Pilots who fly long distances by video link need a bare quadcopter frame for 10-inch propellers. They buy motors, boards, camera, antennas and battery separately and fit them at home, so the frame must accept the usual standard parts. It is sold as a kit at a middle price.

The camera must see ahead without propellers in the picture. The frame works outdoors, lands on grass and gravel, and will be crashed. A broken motor support must be replaceable in the field with hex keys, without taking the boards out. With the propellers off, the frame travels in a case.

| Subject | Target or limit |
|---|---|
| Volume | 1,000 a year |
| Frame size, without bought electronics | at most 450 x 450 x 70 mm |
| Frame mass | at most 500 g |
| Propellers | four, 254 mm across, at least 15 mm between tips |
| View ahead clear of propellers | at least 110° wide |
| Full thrust | 40 N at each motor, which may rise at most 4 mm |
| Battery and load | 25 N |
| Motor mounting | four M3 on any circle from 16 to 19 mm |
| Flight boards | 30.5 mm square, M3, stack up to 17 mm high |
| Video transmitter | 20 and 25.5 mm squares, M2 |
| Camera | 19 mm wide and high, M2 thread in each side; set by hand from level to 40° up, and stays there |
| Antennas | three SMA panel jacks (1/4-36 thread, 8 mm hexagon), and a small receiver antenna |
| Ground clearance when standing | at least 6 mm under any hard part |

# The design

**Keeping the propellers out of the picture**

The camera's view and the propeller discs fix the layout, so I start there. I measure from the centre line, with y toward the tail. The body is about 334 mm long and the camera's tilt axis lies near its nose, at y = -143.

The obvious layout is an X centred on the body. With motors on a 310 mm square, the discs leave only 32° free on each side of straight ahead. Even on a 386 mm square, about the largest that the case allows, it is 37°. The brief asks for 55° a side.

So I shift the rotors back relative to the body. The front motors stand at y = -90 and the rear ones at y = 186. That is 276 mm apart, which leaves 22 mm between 254 mm propellers. Across the frame, 276 mm would also clear the tips, but the view would be 52° a side. At 341 mm across it is 62°, or 124° in all.

The price is unequal arms. The front ones leave the body nearly sideways, and the rear ones sweep back at 47.5°. The centre of thrust is at y = 48, well behind the middle of the body, so the battery has to sit back too. It goes on top, where it can be strapped on and changed quickly. Centred at y = 48, it lies over standoffs at y = 18 and 67.5, which take its 25 N straight down. The seven top screws in the battery's area are countersunk. The three at the nose have button heads.

**40 N at the end of a long arm**

A frame cut in one piece would need fewer screws, but one broken arm would scrap it. I use four separate arms, each clamped between a 3 mm main plate above and a 3 mm clamp plate below. Left and right roots butt on the centre line and share one screw. Each root has two more screws of its own.

The rear arm is the worst case. From the edge of the clamp to the motor is 190 mm, so the moment is 40 x 0.19 = 7.6 N m. The arm is 7 mm thick and tapers from about 25 to 15 mm. Just outside the clamp the stress is about 7,100 / (25 x 7² / 6) = 35 MPa. If the root screw 33 mm inboard of the edge held the whole moment, it would pull 7,600 / 33 = 230 N, which is little for an M3 steel screw.

Stiffness is the harder question. With carbon epoxy of 50 GPa, the motor rises 40 x 190³ / (3 x 50,000 x 715) = 2.6 mm, and the taper takes that to nearly 3 mm. At 6 mm thick it would rise about 4.5 mm, over the limit.

Phenolic laminate would be cheaper. It routes well and carries the stress, but it is a seventh as stiff, so the rear motor would rise 18 mm or more. Thickness does not rescue it. The arms would have to be about 12 mm thick, and the four of them cover some 19,000 mm², so each extra millimetre would cost about 25 g. That would put the frame over 500 g. Every kit is sold to fly, so the parts list names a carbon epoxy sheet of 50 GPa or more for every plate and arm. Its fibres run at 0 and 90°, and each arm is cut with the 0° fibres along its length. It costs more than phenolic, and the kit's price has to bear that.

All these pieces are flat, so at 1,000 a year I have them routed from sheet. A design change then costs a new program and no tool. Routing asks for radii in the inside corners, and for corner relief where a tab must seat. Each arm serves on both sides when it is turned over, so there are two arm shapes and not four.

**The bay**

Ten bought aluminium standoffs, 6 mm across and 35 mm long, carry the 2.5 mm top plate. The bay height comes from the boards. A 30 mm stack screw stands 27 mm above the main plate, and two 4 mm lock nuts leave 19 mm for the stack. About 8 mm of air remains above. The nuts also hold the boards off the plate, which matters because carbon conducts.

The transmitter's two M2 squares repeat at three places 15 mm apart, so it can be moved to suit its plugs. There is a 30.5 mm M3 square there as well. Motor wires run along the tops of the arms and enter between the standoffs. The battery lead can pass through a window in the top plate.

**Camera and antennas**

Two upright plates stand 30 mm apart at the nose. A 19 mm camera leaves 5.5 mm on each side, which a soft spacer fills. One M2 x 10 screw a side passes through the 2.5 mm plate and the spacer and goes 2 mm into the camera. It is both pivot and clamp. The axis is 17.5 mm from floor and ceiling, so any camera whose corners lie within that radius turns freely.

At the tail, an antenna mount and a tongue for the receiver antenna stretch over two standoffs. Their 5.8 mm bores grip the 6 mm posts. Together they are 35.4 mm high in a 35 mm bay, so the top plate holds them down as well.

These soft pieces are TPU, injection moulded with 1° of draft. A rigid plastic would neither stretch over the posts nor damp the camera, and our own printers do not run TPU. The moulds are the largest tooling cost in the kit.

**Landing**

The clamp plate and its screw heads hang 4.65 mm below the arms. Foam pads 12 mm thick, die-cut and stuck under the arms, leave 7.35 mm before they take any weight. Squashed to half, they still leave 1.35 mm on flat ground. A stone can touch a screw head in a hard landing, and I accept that to keep the frame low.

**Putting it together and taking it apart**

Six press nuts and the stack screws go into the main plate first. Four long screws then stand up through the clamp plate as pilots for the arms, the main plate and the middle standoffs. Six shorter screws go up into the press nuts. The nose and tail standoffs follow, then the camera plates, the tongue, the mount and the top plate, and last the landing pads.

The arm screws and the standoffs' lower screws have a thread lock patch and the top ones have none, so the top plate comes off and leaves the standoffs in place. To change an arm, I take out its three root screws from below, loosen the others and draw the arm out. One of the three ends in a standoff, which I hold by its knurl so that it does not turn with the screw. The boards stay where they are.

**Check against the brief**

- Size: met, 403 x 374 x 62 mm over guards, landing pads and antenna mount.
- Mass: to be weighed. I aimed at 380 g. The estimate is about 450 g, still under 500 g.
- Propeller tips: met, 22 mm.
- View: met, 124° between the propellers, measured from the tilt axis. The camera plates reach 20 mm ahead of that axis, so the lens must stand about 10 mm ahead of it to see 110° past them.
- Motor rise at 40 N: to be tested. It works out near 3 mm at the rear, before any give in the plates at the root, which may add 1 mm at most.
- Battery and load, 25 N: to be tested with straps, in hard manoeuvres.
- Motor holes: met, with slots for circles of 16 to 19 mm.
- Boards and transmitter: met, with 19 mm of stack height and both M2 squares.
- Camera: the range is met for bodies within the 17.5 mm radius. Whether friction holds the angle in flight is to be tested.
- Antennas: met, three sockets and the tongue. The 6.6 mm holes clear the 6.35 mm thread, and 8.1 mm pockets take the 8 mm hexagon.
- Ground clearance: to be tested with battery and load. It is 7.35 mm with the foam unloaded, so the foam may sink 1.35 mm at most.
- Field repair: to be tested. It takes three screws an arm, with the boards in place, but a standoff may turn with its patched screw.
- Outdoor use and crashes: to be tested.
- Volume and price: routing suits 1,000 a year, but the kit is not costed.

design.py (build123d, millimetres) builds the pieces and their assembly, and ends with product, the parts list, where each made piece names the folder of its shop programs. Its other words: bodies: what moves as one, the first standing still; joins: how the copies of a body hold; joints: a tree, each at 0 in the pose drawn; holds_by: the pair that keeps a setting, or hand, or load; order: each copy with the way it comes from, and how far; show: about six seconds of the product at work; carries: the load of its use; yearly: how many are made in a year; spec: the ratings, loads, sizes and flows of such a product.

FILE: design.py
"""10-inch long-range FPV quadcopter frame kit. The nose points to -y."""
import math

from build123d import *


# ---- Layers, from the floor up
SKID_T = 12  # landing pads; squashed to half, they still keep the belly's screw heads off the ground
CLAMP_T = 3
ARM_T = 7
MAIN_T = 3
BAY_H = 35
TOP_T = 2.5
ARM_Z = SKID_T
CLAMP_Z = ARM_Z - CLAMP_T
MAIN_Z = ARM_Z + ARM_T
BAY_Z = MAIN_Z + MAIN_T
TOP_Z = BAY_Z + BAY_H
DECK_Z = TOP_Z + TOP_T

# ---- Screw holes
M3, M2 = 3, 2
M3_CLEAR, M2_CLEAR = 3.2, 2.2
TOP_HOLE = 3.4
SINK_D = 6.72  # head of ISO 10642 M3
NUT_SEAT = 4.25  # for the broaching nut KF2-M3
LEAD_IN = 0.4  # at the mouths of the soft pieces' bores
DRAFT = 1  # the TPU pieces are moulded, since the shop prints no TPU
RELIEF_R = 1.2  # corner relief at tabs and slots


def pair(x, y):
    """A place and its mirror image in the centre line."""
    return [(x, y), (-x, y)]


def square(side, y):
    """Four places on a square that is centred on the centre line."""
    return pair(side / 2, y - side / 2) + pair(side / 2, y + side / 2)


# ---- Standoffs and arm screws
NOSE_POST = (21.5, -133.5)
FRONT_POST = (21.5, -65)
REAR_POST = (23.5, 18)
TAIL_POST = (17, 161)
NOSE_MID_POST = (0, -99)
TAIL_MID_POST = (0, 67.5)
FRONT_NUT = (35, -43)
REAR_NUT = (31, 54.5)
FRONT_KEY = (0, -49)  # the screw that both front roots share
REAR_KEY = (0, 23)
ARM_POSTS = pair(*FRONT_POST) + pair(*REAR_POST)
NOSE_POSTS = pair(*NOSE_POST) + [NOSE_MID_POST]
TAIL_POSTS = pair(*TAIL_POST) + [TAIL_MID_POST]
POSTS = ARM_POSTS + NOSE_POSTS + TAIL_POSTS
SUNK_POSTS = ARM_POSTS + TAIL_POSTS  # flush heads, under the battery
NUTS = pair(*FRONT_NUT) + pair(*REAR_NUT) + [FRONT_KEY, REAR_KEY]

# ---- Board patterns
STACK, STACK_Y = 30.5, -12  # flight controller standard, 30.5 x 30.5 M3
STACK_SCREWS = square(STACK, STACK_Y)
STACK_ACCESS = 7
STACK_TOP_NUT_H = 13  # the upper nuts wait on their screws for the boards
VTX_SIDES = (20, 25.5)  # video transmitter standards, 20 x 20 and 25.5 x 25.5 M2
VTX_Y, VTX_PITCH = 112, 15
VTX_M2_HOLES = [p for side in VTX_SIDES for k in (-1, 0, 1) for p in square(side, VTX_Y + k * VTX_PITCH)]
VTX_M3_HOLES = square(STACK, VTX_Y - VTX_PITCH / 2)  # between the M2 holes

# Every routed edge is broken 0.2, and drawn sharp
# ---- Top plate. Outlines are corners (x, y, radius) of the right half, from the tail to the nose.
TOP_OUTLINE = [
    (0, 146.5, 4), (7.5, 151, 4), (9.5, 164, 2), (18, 170, 3), (21.5, 168.5, 2), (26.5, 143, 2),  # tail notch and horn
    (20, 132, 12), (20, 69, 1.5), (22, 66.5, 2), (23, 32, 14),  # tail boom
    (31, 22.5, 5), (32, 14, 2), (23.5, 2, 10), (23.5, -53, 6), (30.5, -61, 3), (30, -68, 5),  # battery deck and its ears
    (24, -76, 6), (22, -98, 120), (23.5, -123, 14),  # neck
    (30, -130, 1), (28, -145, 25), (23.5, -152.5, 2), (13.5, -156.5, 2), (10, -146.5, 5)]  # nose horn and camera notch
TOP_WINDOWS = [
    [(13.5, 144.5, 3), (13.5, 103.5, 3), (1.5, 115, 2), (1.5, 130.5, 2)],  # last pair
    [(4.5, 108, 2), (12.5, 100.5, 3), (12.5, 68, 1.5), (1.5, 80.5, 2), (1.5, 84.5, 2), (4.5, 87.5, 2)],  # slots
    [(2.5, 61.5, 1.5), (13, 52.5, 3), (14.5, 35, 15), (18, 25, 1.5), (2.5, 15, 2.5)],  # tapered pair
    [(2, -72, 3), (13, -80, 2.5), (11.5, -92, 4), (2, -94.5, 2.5)],  # short pair
    [(1.5, -102.5, 1.5), (12.5, -111, 2.5), (9.5, -133, 3), (1.5, -140, 2)]]  # long pair
BRACE_Y = -25  # middle of the cross brace; its triangles are measured from here
BRACE_END_WINDOW = [(16, 32, 3.5), (0, 4.5, 3.5), (-16, 32, 3.5)]
BRACE_SIDE_WINDOW = [(16.5, 25, 3.5), (16.5, -25, 3.5), (1.5, 0, 3.5)]

# ---- Main plate
REAR_LOBE = [(31, 65, 3), (39, 62.5, 5), (42, 53, 10), (41.5, 40, 20), (43, 28, 3), (23, 4, 6)]
FRONT_LOBE = [(23, -28.5, 6), (44.5, -39.5, 3), (39, -66, 2)]
MAIN_OUTLINE = [
    (0, 170, 30), (21.5, 168, 4),  # tail
    (26.5, 139, 2), (20, 131, 6), (20, 66, 6), (25, 59, 3),  # transmitter bay
    *REAR_LOBE, *FRONT_LOBE, (32, -70.5, 1), (23, -70.5, 2),
    (22, -120, 14), (28.5, -130, 2),  # neck
    (27, -150, 20), (20.5, -161.5, 3), (0, -163.5, 60)]  # chin
MAIN_TAIL_WINDOW = [(0, 151, 2), (10.5, 156, 1.5), (10.5, 164, 2)]
MAIN_WINDOWS = [
    [(1.5, 148, 1.5), (10.5, 152.5, 1.5), (12.5, 148.5, 1.5), (7.5, 143, 2), (7, 129, 2), (1.5, 126, 1.5)],  # under the transmitter
    [(3, 62, 1.5), (15, 67.5, 2), (15, 55.5, 2), (3, 50, 1.5)],  # behind the rear roots
    [(3.5, 44.5, 1.5), (15.5, 50, 2), (18.5, 41, 2), (13, 36.5, 5), (3.5, 36.5, 1.5)],
    [(2.5, -80.5, 2), (14.5, -74.5, 1.5), (13.5, -93, 3), (2.5, -93, 2)],  # ahead of the front roots
    [(11.5, -118, 2), (11.5, -136, 10), (7, -151, 2), (2, -151, 2), (4, -126, 6)]]  # under the camera

# ---- Clamp plate
CLAMP_OUTLINE = [(0, 30, 10), (16, 35, 6), (23, 48, 8), (24, 62, 4), *REAR_LOBE[1:], *FRONT_LOBE, (23, -74, 4), (0, -60, 8)]
CLAMP_WINDOW = [(0, 17, 3), (9, 8, 4), (9, -32, 4), (0, -43, 3)]

# ---- Arms. Roots and beams are given on the right side of the frame; the pad lies about its motor, x outward.
MOTOR_X, FRONT_MOTOR_Y, REAR_MOTOR_Y = 170.5, -90, 186
FRONT_MOTOR = Location((MOTOR_X, FRONT_MOTOR_Y), -16)
REAR_MOTOR = Location((MOTOR_X, REAR_MOTOR_Y), 47.5)
MOTOR_BORE = 8
MOTOR_CIRCLES = (16, 19)  # motor standard, four M3 on a 16 to 19 mm circle
PAD_SHOULDER = [(-15.5, 7.5, 12), (-10, 11.5, 4), (-5, 13, 1), (-2, 10.5, 2.5), (2, 10.5, 2.5), (4.5, 13, 1)]
PAD_GUARD = [(12.5, 11.5, 2), (15, 5, 1.5), (32, 2, 0.5), (27, -7, 1.5)]
PAD_OUTLINE = PAD_SHOULDER + PAD_GUARD + [(x, -y, r) for x, y, r in reversed(PAD_SHOULDER)]
PAD_WINDOW = [(14, -0.5, 1.5), (24.5, -1, 1.5), (22, -4.5, 1.5), (11.5, -7, 1.5)]
ROOT_X = 0.05  # half the play between two butted roots
FRONT_ROOT = [(17, -71, 4), (ROOT_X, -58, 1), (ROOT_X, -40, 1), (18, -35, 6), (24, -29.5, 2)]
FRONT_TRAILING_EDGE = [(51, -43.5, 1), (52, -45.5, 1.5), (79, -56.5, 250)]
FRONT_LEADING_EDGE = [(92, -76, 500), (39, -66, 1.5), (32, -70, 3)]
REAR_ROOT = [(24, 5.5, 2), (19, 10, 3), (ROOT_X, 15, 1), (ROOT_X, 31, 1), (16, 35, 6), (23, 48, 8)]
REAR_TRAILING_EDGE = [(24, 63, 3), (41, 63.5, 2)]
REAR_LEADING_EDGE = [(44, 29, 100)]

# ---- Camera plates. Corners are (distance behind the tilt axis, height over the main plate, radius).
CAMERA_GAP, CAMERA_PLATE_T = 30, 2.5
CAMERA_PLATE_X = (CAMERA_GAP + CAMERA_PLATE_T) / 2
TILT_Y, TILT_H = -143, BAY_H / 2
TILT_IN_USE = 40
TILT_Z = BAY_Z + TILT_H
CAMERA_PLATE_H = BAY_H + 0.1  # the shoulders stand over the standoffs, so the nose screws clamp them
CAMERA_OUTLINE = [(25, 0, 0.5), (25, 9, 3), (14, 18, 5), (10, CAMERA_PLATE_H, 1), (-11, CAMERA_PLATE_H, 2), (-20, 25, 3), (-20, 14, 4), (-14, 0, 1)]  # side view
CAMERA_WINDOW = [(23.5, 4.5, 1.5), (9.5, 16.5, 1.5), (6.5, 4.5, 1.5)]  # for the camera's lead
TAB_L, TAB_R, TAB_TIGHT = 8, 0.5, 0.05  # a push fit along the routed length
TAB_PLAY = 0.3  # across the laminate, whose thickness holds 0.2
FOOT_TABS, FOOT_TAB_H = (16, -5), 2.8
FOOT_TAB_PLAY = 0.2  # at the foot tabs' inner ends: only their outer ends grip, so that a thumb can push the plate in
HEAD_TAB_H, HEAD_POCKET_H = 1, 1.3  # over the tilt axis

# ---- Camera spacers. An M2 screw goes through each plate and spacer, 2 mm into the camera, and is its pivot and clamp.
CAMERA = 19  # micro FPV camera standard, 19 x 19, M2 in each side
SPACER_SQUEEZE = 0.2  # drawn so far into its plate
SPACER_T = (CAMERA_GAP - CAMERA) / 2 + SPACER_SQUEEZE
SPACER_W, SPACER_R = 8, 1
LIP_T, LIP_H = 2, 2  # over and under the camera, so that the spacer turns with it
SPACER_BORE = 1.7  # the screw forms its own thread, which keeps it captive until the camera is fitted

# ---- Standoff: bought, round, M3 at both ends
POST_D, POST_CHAMFER = 6, 0.3  # knurled, and drawn plain
POST_THREAD_L, POST_DRILL_L, POST_DRILL_D = 8, 10, 2.5

# ---- Antenna mount and tongue, measured from midway between the tail standoffs
SLEEVES = pair(TAIL_POST[0], 0)
SLEEVE_D, SLEEVE_BORE = 11, POST_D - 0.2  # they stretch over the standoffs
SLEEVE_SQUEEZE = 0.4  # the top plate presses mount and tongue down by this much
MOUNT_H = 11  # from its underside to the top plate
RECESS_Y, RECESS_W = 14.5, 13  # the back of the recess between the legs; this wall leans with the sockets
MOUNT_OUTLINE = [(7, 30, 0.5), (8, 28.5, 2), (18.5, 26, 5), (22.5, 3, 6), (22, -5.5, 4), (12, -5.5, 4), (10, 5.5, 3), (RECESS_W / 2, RECESS_Y, 0.5)]
LEG_POCKET, LEG_POCKET_H = [(13, 5.5, 1.5), (19, 5.5, 1.5), (18, 12.5, 1.5), (10, 12.5, 1.5)], 8.5  # from below, for even walls
HEAD_Y, HEAD_RISE, HEAD_W = 15.5, 5, 14  # the crown's front edge, its height over the legs, the middle face's width
HEAD_BACK_TILT, HEAD_SIDE_TILT = 15, 20
HEAD_T, HEAD_WALL = 5, 3  # the crown, and the recess's back wall that it stands on
SOCKET_D = 6.6  # SMA bulkhead standard, 1/4-36
SOCKET_HEX, SOCKET_PANEL_T = 8.1, 2.5  # a pocket under the panel keeps the jack's 8 mm hexagon from turning
MID_SOCKET_AT, SIDE_SOCKET_AT = 9, (6.5, 7.5)  # on their faces, from the front edge
TONGUE_H = BAY_H - MOUNT_H + SLEEVE_SQUEEZE
TONGUE_T = 6
TONGUE_GRIP_H, TONGUE_RELIEF_D = 8, 6.2  # its long sleeves grip at the foot only, so that a thumb can push them on
TONGUE_OUTLINE = [(3.5, 20.5, 0.5), (3.5, 10.5, 1), (10, 9, 4), (19, 4, 1), (14, -2.5, 1), (10.5, 2.5, 2)]

# ---- Landing pads
SKID_L, SKID_W, SKID_INSET = 34, 14, 32

# ---- Press nut: broaching nut KF2-M3
NUT_D, NUT_T, NUT_SHANK_L = 5.56, 1.5, 1.5
NUT_SHANK_D = 4.3  # its knurl, 4.68 across, cuts into the seat, and is drawn as a plain shank

# ---- Screw lengths
PLATE_SCREW_L, ARM_SCREW_L, POST_SCREW_L, CAMERA_SCREW_L = 8, 16, 20, 10
STACK_SCREW_L = 30  # takes a two-board stack 19 high between two lock nuts

UP = (Align.CENTER, Align.CENTER, Align.MIN)
DOWN = (Align.CENTER, Align.CENTER, Align.MAX)


def both_sides(half):
    """A closed outline from its right half."""
    return half + [(-x, y, r) for x, y, r in reversed(half) if x]


def rounded(corners):
    """The face inside corners (x, y, radius)."""
    with BuildSketch(mode=Mode.PRIVATE) as shape:
        with BuildLine():
            FilletPolyline(*[c[:2] for c in corners], radius=[c[2] for c in corners], close=True)
        make_face()
    face = shape.face()
    return face if face.normal_at().Z > 0 else -face


def flipped(corners):
    """The mirror image of corners in the x axis, running the same way round."""
    return [(x, -y, r) for x, y, r in reversed(corners)]


def seen_from(motor, places):
    """Places or corners on the frame, measured from a motor along its pad."""
    return [(*tuple((motor.inverse() * Pos(x, y)).position)[:2], *radius) for x, y, *radius in places]


def with_twin(corners):
    """A window and its twin on the other side."""
    return [rounded(corners), rounded([(-x, y, r) for x, y, r in corners])]


def drafted(face, height):
    """A face extruded upward, with its walls leaning in."""
    with BuildPart(mode=Mode.PRIVATE) as block:
        extrude(face, amount=height)
        draft(block.faces() - block.faces().filter_by(Plane.XY), Plane.XY, DRAFT)
    return block.part


def tab_slot(end_play=0):
    """Room for a camera plate's tab, relieved at the corners."""
    wide, long = CAMERA_PLATE_T + TAB_PLAY, TAB_L - TAB_TIGHT + end_play
    with BuildSketch(mode=Mode.PRIVATE) as slot:
        Rectangle(wide, long)
        with GridLocations(0, long - 2 * RELIEF_R, 1, 2):
            SlotCenterToCenter(wide, 2 * RELIEF_R)
    return slot.sketch


def make_top_plate():
    with BuildPart() as plate:
        with BuildSketch():
            add(rounded(both_sides(TOP_OUTLINE)))
            for window in TOP_WINDOWS:
                add(with_twin(window), mode=Mode.SUBTRACT)
            with Locations(Location((0, BRACE_Y), 0), Location((0, BRACE_Y), 180)):
                add([rounded(BRACE_END_WINDOW), rounded(BRACE_SIDE_WINDOW)], mode=Mode.SUBTRACT)
        extrude(amount=TOP_T)
        with BuildSketch():  # blind pockets for the camera plates
            with Locations(*pair(CAMERA_PLATE_X, TILT_Y)):
                add(tab_slot())
        extrude(amount=HEAD_POCKET_H, mode=Mode.SUBTRACT)
        with Locations(Plane.XY.offset(TOP_T)):
            with Locations(*SUNK_POSTS):
                CounterSinkHole(TOP_HOLE / 2, SINK_D / 2, counter_sink_angle=90)
            with Locations(*NOSE_POSTS):
                Hole(TOP_HOLE / 2)
    return plate.part


def make_main_plate():
    with BuildPart() as plate:
        with BuildSketch():
            add(rounded(both_sides(MAIN_OUTLINE)))
            add(rounded(both_sides(MAIN_TAIL_WINDOW)), mode=Mode.SUBTRACT)
            for window in MAIN_WINDOWS:
                add(with_twin(window), mode=Mode.SUBTRACT)
            for y, inward in zip(FOOT_TABS, (-1, 1)):
                with Locations(*pair(CAMERA_PLATE_X, TILT_Y + y + inward * FOOT_TAB_PLAY / 2)):
                    add(tab_slot(FOOT_TAB_PLAY), mode=Mode.SUBTRACT)
        extrude(amount=MAIN_T)
        with Locations(*POSTS, *STACK_SCREWS, *VTX_M3_HOLES):
            Hole(M3_CLEAR / 2)
        with Locations(*VTX_M2_HOLES):
            Hole(M2_CLEAR / 2)
        with Locations(*NUTS):
            Hole(NUT_SEAT / 2)
    return plate.part


def make_clamp_plate():
    with BuildPart() as plate:
        with BuildSketch():
            add(rounded(both_sides(CLAMP_OUTLINE)))
            add(rounded(both_sides(CLAMP_WINDOW)), mode=Mode.SUBTRACT)
        extrude(amount=CLAMP_T)
        with Locations(*ARM_POSTS, *NUTS):
            Hole(M3_CLEAR / 2)
        with Locations(*STACK_SCREWS):
            Hole(STACK_ACCESS / 2)
    return plate.part


def arm(motor, root, pad, window, screws):
    """An arm of the right side, about its motor, with the fibres along x. Turned over, it serves on the left."""
    inner, outer = MOTOR_CIRCLES
    with BuildPart() as part:
        with BuildSketch():
            add(rounded(seen_from(motor, root) + pad))
            add(rounded(window), mode=Mode.SUBTRACT)
            with PolarLocations((inner + outer) / 4, 4, start_angle=45):
                SlotCenterToCenter((outer - inner) / 2, M3_CLEAR, mode=Mode.SUBTRACT)
        extrude(amount=ARM_T)
        Hole(MOTOR_BORE / 2)
        with Locations(*seen_from(motor, screws)):
            Hole(M3_CLEAR / 2)
    return part.part


def make_front_arm():
    root = FRONT_LEADING_EDGE + FRONT_ROOT + FRONT_TRAILING_EDGE
    return arm(FRONT_MOTOR, root, PAD_OUTLINE, PAD_WINDOW, [FRONT_KEY, FRONT_POST, FRONT_NUT])


def make_rear_arm():
    root = REAR_LEADING_EDGE + REAR_ROOT + REAR_TRAILING_EDGE
    return arm(REAR_MOTOR, root, flipped(PAD_OUTLINE), flipped(PAD_WINDOW), [REAR_KEY, REAR_POST, REAR_NUT])


def make_camera_plate():
    """Lies flat: x is the frame's y, y the height over the main plate."""
    tabs = [(y, 0, FOOT_TAB_H) for y in FOOT_TABS] + [(0, CAMERA_PLATE_H, HEAD_TAB_H)]
    with BuildPart() as plate:
        with BuildSketch():
            add(rounded(CAMERA_OUTLINE))
            add(rounded(CAMERA_WINDOW), mode=Mode.SUBTRACT)
            for y, edge, height in tabs:
                with Locations((y, edge)):
                    RectangleRounded(TAB_L, 2 * height, TAB_R)
                    with GridLocations(TAB_L + 2 * RELIEF_R, 0, 2, 1):
                        Circle(RELIEF_R, mode=Mode.SUBTRACT)
        extrude(amount=CAMERA_PLATE_T)
        with Locations((0, TILT_H)):
            Hole(M2_CLEAR / 2)
    return plate.part


def make_camera_spacer():
    """About the tilt axis, z, which points from the camera plate to the camera; y is up."""
    with BuildPart() as spacer:
        with BuildSketch():
            RectangleRounded(SPACER_W, CAMERA + 2 * LIP_T, SPACER_R)
        extrude(amount=SPACER_T + LIP_H, taper=DRAFT)
        with BuildSketch(Plane.YZ):  # the camera's seat; the lips open toward it
            Polygon(*pair(CAMERA / 2, SPACER_T), *pair(-CAMERA / 2 - LEAD_IN, SPACER_T + LIP_H), align=None)
        extrude(amount=SPACER_W, both=True, mode=Mode.SUBTRACT)
        with Locations(*from_below([(0, 0)], 0)):
            CounterSinkHole(SPACER_BORE / 2, SPACER_BORE / 2 + LEAD_IN, counter_sink_angle=90)
    return spacer.part


def head_faces():
    """The three faces of the antenna mount's crown: middle, right, left."""
    back = Pos(0, HEAD_Y, MOUNT_H + HEAD_RISE) * Rot(-HEAD_BACK_TILT, 0, 0)
    return [Plane(back)] + [Plane(back * Pos(side * HEAD_W / 2, 0) * Rot(0, side * HEAD_SIDE_TILT, 0)) for side in (1, -1)]


def mount_body():
    """The antenna mount's outside, before it is hollowed."""
    across = 4 * TAIL_POST[0]
    foot_y = RECESS_Y - MOUNT_H * math.tan(math.radians(HEAD_BACK_TILT))
    with BuildPart() as body:
        add(drafted(rounded(both_sides(MOUNT_OUTLINE)), MOUNT_H + HEAD_RISE))
        with BuildSketch(Plane.YZ):  # the recess's leaning wall
            Polygon((foot_y, 0), (HEAD_Y, 0), (HEAD_Y, MOUNT_H), (RECESS_Y, MOUNT_H), align=None)
        extrude(amount=RECESS_W, both=True)
        with BuildSketch(Plane.YZ):  # the legs pass under the top plate
            with Locations((HEAD_Y, MOUNT_H)):
                Polygon((0, 0), (across * math.tan(math.radians(DRAFT)), across), (-across, 0), align=None)
        extrude(amount=across, both=True, mode=Mode.SUBTRACT)
        for face in head_faces():
            with BuildSketch(face):
                Rectangle(across, across, align=(Align.CENTER, Align.MIN))
            extrude(amount=MOUNT_H, mode=Mode.SUBTRACT)
    return body.part


def socket_faces():
    """The mouths of the three antenna sockets."""
    middle, right, left = head_faces()
    x, y = SIDE_SOCKET_AT
    return [middle * Pos(0, MID_SOCKET_AT), right * Pos(x, y), left * Pos(-x, y)]


def mount_hollow():
    middle, right, left = head_faces()
    across = 4 * TAIL_POST[0]
    with BuildPart() as hollow:  # room for the connectors under the crown
        with Locations(middle * Pos(0, HEAD_WALL, -HEAD_T)):
            Box(across, across, across, align=(Align.CENTER, Align.MIN, Align.MAX))
        for face in (right, left):
            split(bisect_by=face.offset(-HEAD_T), keep=Keep.BOTTOM)
    return hollow.part


def make_antenna_mount():
    body, hollow = mount_body(), mount_hollow()
    with BuildPart() as mount:
        add(body)
        add(hollow, mode=Mode.SUBTRACT)
        add([drafted(pocket, LEG_POCKET_H) for pocket in with_twin(LEG_POCKET)], mode=Mode.SUBTRACT)
        with Locations(*socket_faces()):
            Hole(SOCKET_D / 2, HEAD_T)
        with BuildSketch(*[Plane(face).offset(-SOCKET_PANEL_T) for face in socket_faces()]):
            RegularPolygon(SOCKET_HEX / 2, 6, major_radius=False)
        extrude(amount=-HEAD_T, mode=Mode.SUBTRACT)
        with Locations(*from_below(SLEEVES, 0)):
            CounterSinkHole(SLEEVE_BORE / 2, SLEEVE_BORE / 2 + LEAD_IN, counter_sink_angle=90)
    return mount.part


def make_antenna_tongue():
    with BuildPart() as tongue:
        add(drafted(rounded(both_sides(TONGUE_OUTLINE)), TONGUE_T))
        with BuildSketch():
            with Locations(*SLEEVES):
                Circle(SLEEVE_D / 2)
        extrude(amount=TONGUE_H, taper=DRAFT)
        with Locations(*from_below(SLEEVES, 0)):
            CounterSinkHole(SLEEVE_BORE / 2, SLEEVE_BORE / 2 + LEAD_IN, counter_sink_angle=90)
        relief = TONGUE_H - TONGUE_GRIP_H
        with Locations(*from_above(SLEEVES, TONGUE_GRIP_H)):
            Cone(TONGUE_RELIEF_D / 2, TONGUE_RELIEF_D / 2 + relief * math.tan(math.radians(DRAFT)), relief, align=UP, mode=Mode.SUBTRACT)
    return tongue.part


def make_landing_pad():
    with BuildPart() as pad:
        with BuildSketch():
            SlotOverall(SKID_L, SKID_W)
        extrude(amount=SKID_T)
    return pad.part


# ---- Bought parts
def screw(profile, top, key, key_depth):
    """A screw from its half section, with a hexagon socket."""
    with BuildPart() as part:
        with BuildSketch(Plane.XZ):
            add(profile)
        revolve(axis=Axis.Z)
        with BuildSketch(Plane.XY.offset(top)):
            RegularPolygon(key / 2, 6, major_radius=False)
        extrude(amount=-key_depth, mode=Mode.SUBTRACT)
    return part.part


def shank(d, length):
    return [(0, -length), (0.4 * d, -length), (d / 2, 0.1 * d - length)]


def make_button_screw(length):
    """ISO 7380 M3."""
    with BuildSketch() as half:
        with BuildLine():
            Polyline((1.3, 1.65), (0, 1.65), *shank(M3, length), (M3 / 2, 0), (2.85, 0), (2.85, 0.25))
            RadiusArc((2.85, 0.25), (1.3, 1.65), -3)
        make_face()
    return screw(half.sketch, 1.65, 2, 1.1)


def make_sunk_screw(length):
    """ISO 10642 M3."""
    with BuildSketch() as half:
        Polygon(*shank(M3, length), (M3 / 2, (M3 - SINK_D) / 2), (SINK_D / 2, 0), (0, 0), align=None)
    return screw(half.sketch, 0, 2, 1.1)


def make_cap_screw(length):
    """ISO 4762 M2."""
    with BuildSketch() as half:
        Polygon(*shank(M2, length), (M2 / 2, 0), (1.9, 0), (1.9, 1.8), (1.7, 2), (0, 2), align=None)
    return screw(half.sketch, 2, 1.5, 1.1)


def make_lock_nut():
    """ISO 10511 M3."""
    with BuildPart() as nut:
        with BuildSketch():
            RegularPolygon(5.5 / 2, 6, major_radius=False)
        extrude(amount=2.4)
        Cylinder(2.6, 4, align=UP)
        fillet(nut.edges().sort_by(Axis.Z)[-1], 0.5)
        Hole(M3 / 2)
    return nut.part


def make_press_nut():
    with BuildPart() as nut:
        Cylinder(NUT_D / 2, NUT_T, align=UP)
        Cylinder(NUT_SHANK_D / 2, NUT_SHANK_L, align=DOWN)
        rims = nut.edges().filter_by(GeomType.CIRCLE).sort_by(Axis.Z)
        chamfer([rims[0], rims[-1]], 0.2)
        Hole(M3 / 2)
    return nut.part


def make_standoff():
    r, c = POST_D / 2, POST_CHAMFER
    point = POST_DRILL_D / 2 / math.tan(math.radians(59))
    end = [(0, POST_DRILL_L + point), (POST_DRILL_D / 2, POST_DRILL_L), (POST_DRILL_D / 2, POST_THREAD_L), (M3 / 2, POST_THREAD_L),
           (M3 / 2, c), (M3 / 2 + c, 0), (r - c, 0), (r, c)]
    with BuildPart() as post:
        with BuildSketch(Plane.XZ):
            Polygon(*end, *[(x, BAY_H - z) for x, z in reversed(end)], align=None)
        revolve(axis=Axis.Z)
    return post.part


def from_above(places, z):
    return [Location((x, y, z)) for x, y in places]


def from_below(places, z):
    return [Location((x, y, z), (180, 0, 0)) for x, y in places]


def on_tilt_axis(x, facing):
    """On the right and on the left, with y up and z outward (1) or inward (-1)."""
    return [Plane((side * x, TILT_Y, TILT_Z), x_dir=(0, side * facing, 0), z_dir=(side * facing, 0, 0)).location for side in (1, -1)]


if __name__ == "__main__":
    front_arm, rear_arm, camera_plate = make_front_arm(), make_rear_arm(), make_camera_plate()
    camera_spacer, landing_pad = make_camera_spacer(), make_landing_pad()
    standoff, press_nut, lock_nut = make_standoff(), make_press_nut(), make_lock_nut()
    short_screw, arm_screw, post_screw, stack_screw = (make_button_screw(n) for n in (PLATE_SCREW_L, ARM_SCREW_L, POST_SCREW_L, STACK_SCREW_L))
    sunk_screw, camera_screw = make_sunk_screw(PLATE_SCREW_L), make_cap_screw(CAMERA_SCREW_L)
    right, left = Location((0, 0, ARM_Z)), Location((0, 0, MAIN_Z), (0, 180, 0))
    pads = [motor * Pos(-SKID_INSET, 0) for motor in (FRONT_MOTOR, REAR_MOTOR)]
    cheek, outside = CAMERA_GAP / 2, CAMERA_GAP / 2 + CAMERA_PLATE_T
    assembly = Compound(children=[
        Location((0, 0, MAIN_Z)) * make_main_plate(),  # Main plate-1
        Location((0, 0, CLAMP_Z)) * make_clamp_plate(),  # Clamp plate-1
        Location((0, 0, TOP_Z)) * make_top_plate(),  # Top plate-1
        *[side * FRONT_MOTOR * front_arm for side in (right, left)],  # Front arm
        *[side * REAR_MOTOR * rear_arm for side in (right, left)],  # Rear arm
        *[Plane.YZ.location * Pos(TILT_Y, BAY_Z, x) * camera_plate for x in (cheek, -outside)],  # Camera plate
        *[place * camera_spacer for place in on_tilt_axis(cheek + SPACER_SQUEEZE, -1)],  # Camera spacer
        *[place * standoff for place in from_above(POSTS, BAY_Z)],  # Standoff
        Location((0, TAIL_POST[1], BAY_Z)) * make_antenna_tongue(),  # Antenna tongue-1
        Location((0, TAIL_POST[1], TOP_Z - MOUNT_H)) * make_antenna_mount(),  # Antenna mount-1
        *[side * place * landing_pad for place in pads for side in (Location(), Location((0, 0, SKID_T), (0, 180, 0)))],  # Landing pad
        *[place * press_nut for place in from_above(NUTS, BAY_Z)],  # Press nut
        *[place * arm_screw for place in from_below(NUTS, CLAMP_Z)],  # Arm screw
        *[place * post_screw for place in from_below(ARM_POSTS, CLAMP_Z)],  # Long arm screw
        *[place * short_screw for place in from_below(NOSE_POSTS + TAIL_POSTS, MAIN_Z)],  # Plate screw
        *[place * short_screw for place in from_above(NOSE_POSTS, DECK_Z)],  # Nose screw
        *[place * sunk_screw for place in from_above(SUNK_POSTS, DECK_Z)],  # Deck screw
        *[place * stack_screw for place in from_below(STACK_SCREWS, MAIN_Z)],  # Stack screw
        *[place * lock_nut for z in (BAY_Z, BAY_Z + STACK_TOP_NUT_H) for place in from_above(STACK_SCREWS, z)],  # Stack nut
        *[place * camera_screw for place in on_tilt_axis(outside, 1)],  # Camera screw
    ])


def copies(name, last, first=1):
    return [f"{name}-{n}" for n in range(first, last + 1)]


ABOVE, BELOW = [0, 0, 1], [0, 0, -1]
PAYLOAD, THRUST = 25, 40  # newtons: battery and load on the top plate; one 3115 motor at full throttle
FLIGHT_SHEET = "T300 3K plain weave carbon epoxy, 0/90, matte, E 50 GPa or more"
CARBON = {"material": FLIGHT_SHEET, "finish": "#74787c plastic"}
SOFT = {"material": "TPU", "finish": "black plastic"}  # 95 Shore A
BLACK = {"finish": "blackened steel"}
LOCKED = "with thread lock patch"  # not on the top plate's screws: they let go first, and the standoffs stay put
SIDES = {1: 1, 2: -1}  # the copies on the right and on the left
TILTS = {1: "camera tilt", 2: "camera tilt left"}

product = {
    "name": "10-inch FPV drone frame",
    "yearly": 1000,
    "pieces": {
        "Main plate": {"folder": "main_plate", **CARBON},
        "Clamp plate": {"folder": "clamp_plate", **CARBON},
        "Top plate": {"folder": "top_plate", **CARBON},
        "Front arm": {"folder": "front_arm", **CARBON},
        "Rear arm": {"folder": "rear_arm", **CARBON},
        "Camera plate": {"folder": "camera_plate", **CARBON},
        "Camera spacer": {"folder": "camera_spacer", **SOFT},
        "Antenna tongue": {"folder": "antenna_tongue", **SOFT},
        "Antenna mount": {"folder": "antenna_mount", **SOFT},
        "Landing pad": {"folder": "landing_pad", "material": "foam", "finish": "black foam"},  # closed-cell EVA
        "Press nut": {"bought": "knurled broaching nut KF2-M3", "material": "steel", "grams": 0.3, **BLACK,
                      "threads": [{"male": False, "d": M3, "pitch": 0.5, "from": [0, 0, NUT_T], "to": [0, 0, -NUT_SHANK_L]}]},
        "Standoff": {"bought": f"round knurled standoff, M3 female both ends, {POST_D} x {BAY_H}",
                     "material": "aluminium 6061-T6", "grams": 2.3, "finish": "black anodised aluminium",
                     "threads": [{"male": False, "d": M3, "pitch": 0.5, "from": [0, 0, a], "to": [0, 0, b]} for a, b in ((0, POST_THREAD_L), (BAY_H, BAY_H - POST_THREAD_L))]},
        "Arm screw": {"bought": f"ISO7380 M3x{ARM_SCREW_L} {LOCKED}", "finish": "zinc steel"},
        "Long arm screw": {"bought": f"ISO7380 M3x{POST_SCREW_L} {LOCKED}", "finish": "zinc steel"},
        "Plate screw": {"bought": f"ISO7380 M3x{PLATE_SCREW_L} {LOCKED}", **BLACK},
        "Nose screw": {"bought": f"ISO7380 M3x{PLATE_SCREW_L}", **BLACK},
        "Deck screw": {"bought": f"ISO10642 M3x{PLATE_SCREW_L}", **BLACK},
        "Stack screw": {"bought": f"ISO7380 M3x{STACK_SCREW_L}", **BLACK},
        "Stack nut": {"bought": "ISO10511 M3", **BLACK},
        "Camera screw": {"bought": f"socket cap screw M2 x {CAMERA_SCREW_L} {LOCKED}", "material": "steel", "grams": 0.4, **BLACK,
                         "threads": [{"male": True, "d": M2, "pitch": -0.4, "from": [0, 0, 0], "to": [0, 0, -CAMERA_SCREW_L]}]},
    },
    "bodies": {"frame": ["Main plate-1"], **{f"camera spacer {n}": [f"Camera spacer-{n}", f"Camera screw-{n}"] for n in SIDES}},
    "joins": [
        *[[nut, "Main plate-1", "press"] for nut in copies("Press nut", 6)],
        *[[side, plate, "press"] for side in copies("Camera plate", 2) for plate in ("Main plate-1", "Top plate-1")],  # by their tabs
        *[[soft, post, "press"] for soft in ("Antenna tongue-1", "Antenna mount-1") for post in copies("Standoff", 9, 8)],  # by their stretched sleeves
        *[[pad, limb, "glue"] for pad, limb in zip(copies("Landing pad", 4), copies("Front arm", 2) + copies("Rear arm", 2))],  # by their adhesive backs
    ],
    # The kit is sold without motors, so it has no rotor joints and no drives. The tilt is set by hand; the buyer's camera ties its two sides together
    "joints": [{"name": tilt, "type": "hinge", "on": "frame", "moves": f"camera spacer {n}", "at": [SIDES[n] * CAMERA_PLATE_X, TILT_Y, TILT_Z], "axis": [-1, 0, 0],
                "holds_by": [f"Camera spacer-{n}", f"Camera plate-{n}"]} for n, tilt in TILTS.items()],
    "order": [
        {"group": "main plate", "steps": [
            {"put": ["Main plate-1"]},
            {"put": copies("Press nut", 6), "from": ABOVE, "travel": 10},
            {"put": copies("Stack screw", 4), "from": BELOW, "travel": 35},
            {"put": copies("Stack nut", 4), "from": ABOVE, "travel": 30},
            {"put": copies("Stack nut", 8, 5), "from": ABOVE, "travel": 15}]},
        # The clamp plate lies on the heads of the four long screws. They are the pilots for the arms, the main plate and the middle standoffs
        {"put": ["Clamp plate-1"]},
        {"put": copies("Long arm screw", 4), "from": BELOW, "travel": 25},
        {"put": ["Front arm-1", "Rear arm-1"], "from": ABOVE, "travel": 20},
        {"put": ["Front arm-2", "Rear arm-2"], "from": ABOVE, "travel": 20},
        {"put": ["@main plate"], "from": ABOVE, "travel": 20},
        {"put": copies("Standoff", 4), "from": ABOVE, "travel": 30},
        {"put": copies("Arm screw", 6), "from": BELOW, "travel": 20},
        # One hand holds a screw up through the plate, and the other runs its standoff down on it
        *[step for pilot, post in zip(copies("Plate screw", 6), copies("Standoff", 10, 5))
          for step in ({"put": [pilot], "from": BELOW, "travel": 15}, {"put": [post], "from": ABOVE, "travel": 30})],
        *[step for n, side in SIDES.items() for step in (
            {"group": f"camera side {n}", "steps": [
                {"put": [f"Camera plate-{n}"]},
                {"put": [f"Camera spacer-{n}"], "from": [-side, 0, 0], "travel": 10},
                {"put": [f"Camera screw-{n}"], "from": [side, 0, 0], "travel": 15}]},
            {"put": [f"@camera side {n}"], "from": ABOVE, "travel": 45})],
        {"put": ["Antenna tongue-1"], "from": ABOVE, "travel": 40},
        {"put": ["Antenna mount-1"], "from": ABOVE, "travel": 25},
        {"put": ["Top plate-1"], "from": ABOVE, "travel": 15},
        {"put": copies("Deck screw", 7) + copies("Nose screw", 3), "from": ABOVE, "travel": 15},
        {"put": copies("Landing pad", 4), "from": BELOW, "travel": 10},
    ],
    "show": [{"move": dict.fromkeys(TILTS.values(), angle), "seconds": seconds} for angle, seconds in ((TILT_IN_USE, 2), (15, 1.5), (25, 1), (0, 1.5))],
    "carries": [{"on": ["Top plate-1"], "newtons": PAYLOAD}],
    "spec": {
        "grams": 450,
        "mates": [["Main plate-1", f"holes {side}"] for side in (STACK, *VTX_SIDES)],
        "loads": [{"on": limb, "newtons": THRUST, "way": ABOVE, "at": [side * MOTOR_X, y, MAIN_Z]}
                  for name, y in (("Front arm", FRONT_MOTOR_Y), ("Rear arm", REAR_MOTOR_Y)) for limb, side in zip(copies(name, 2), (1, -1))],
    },
}
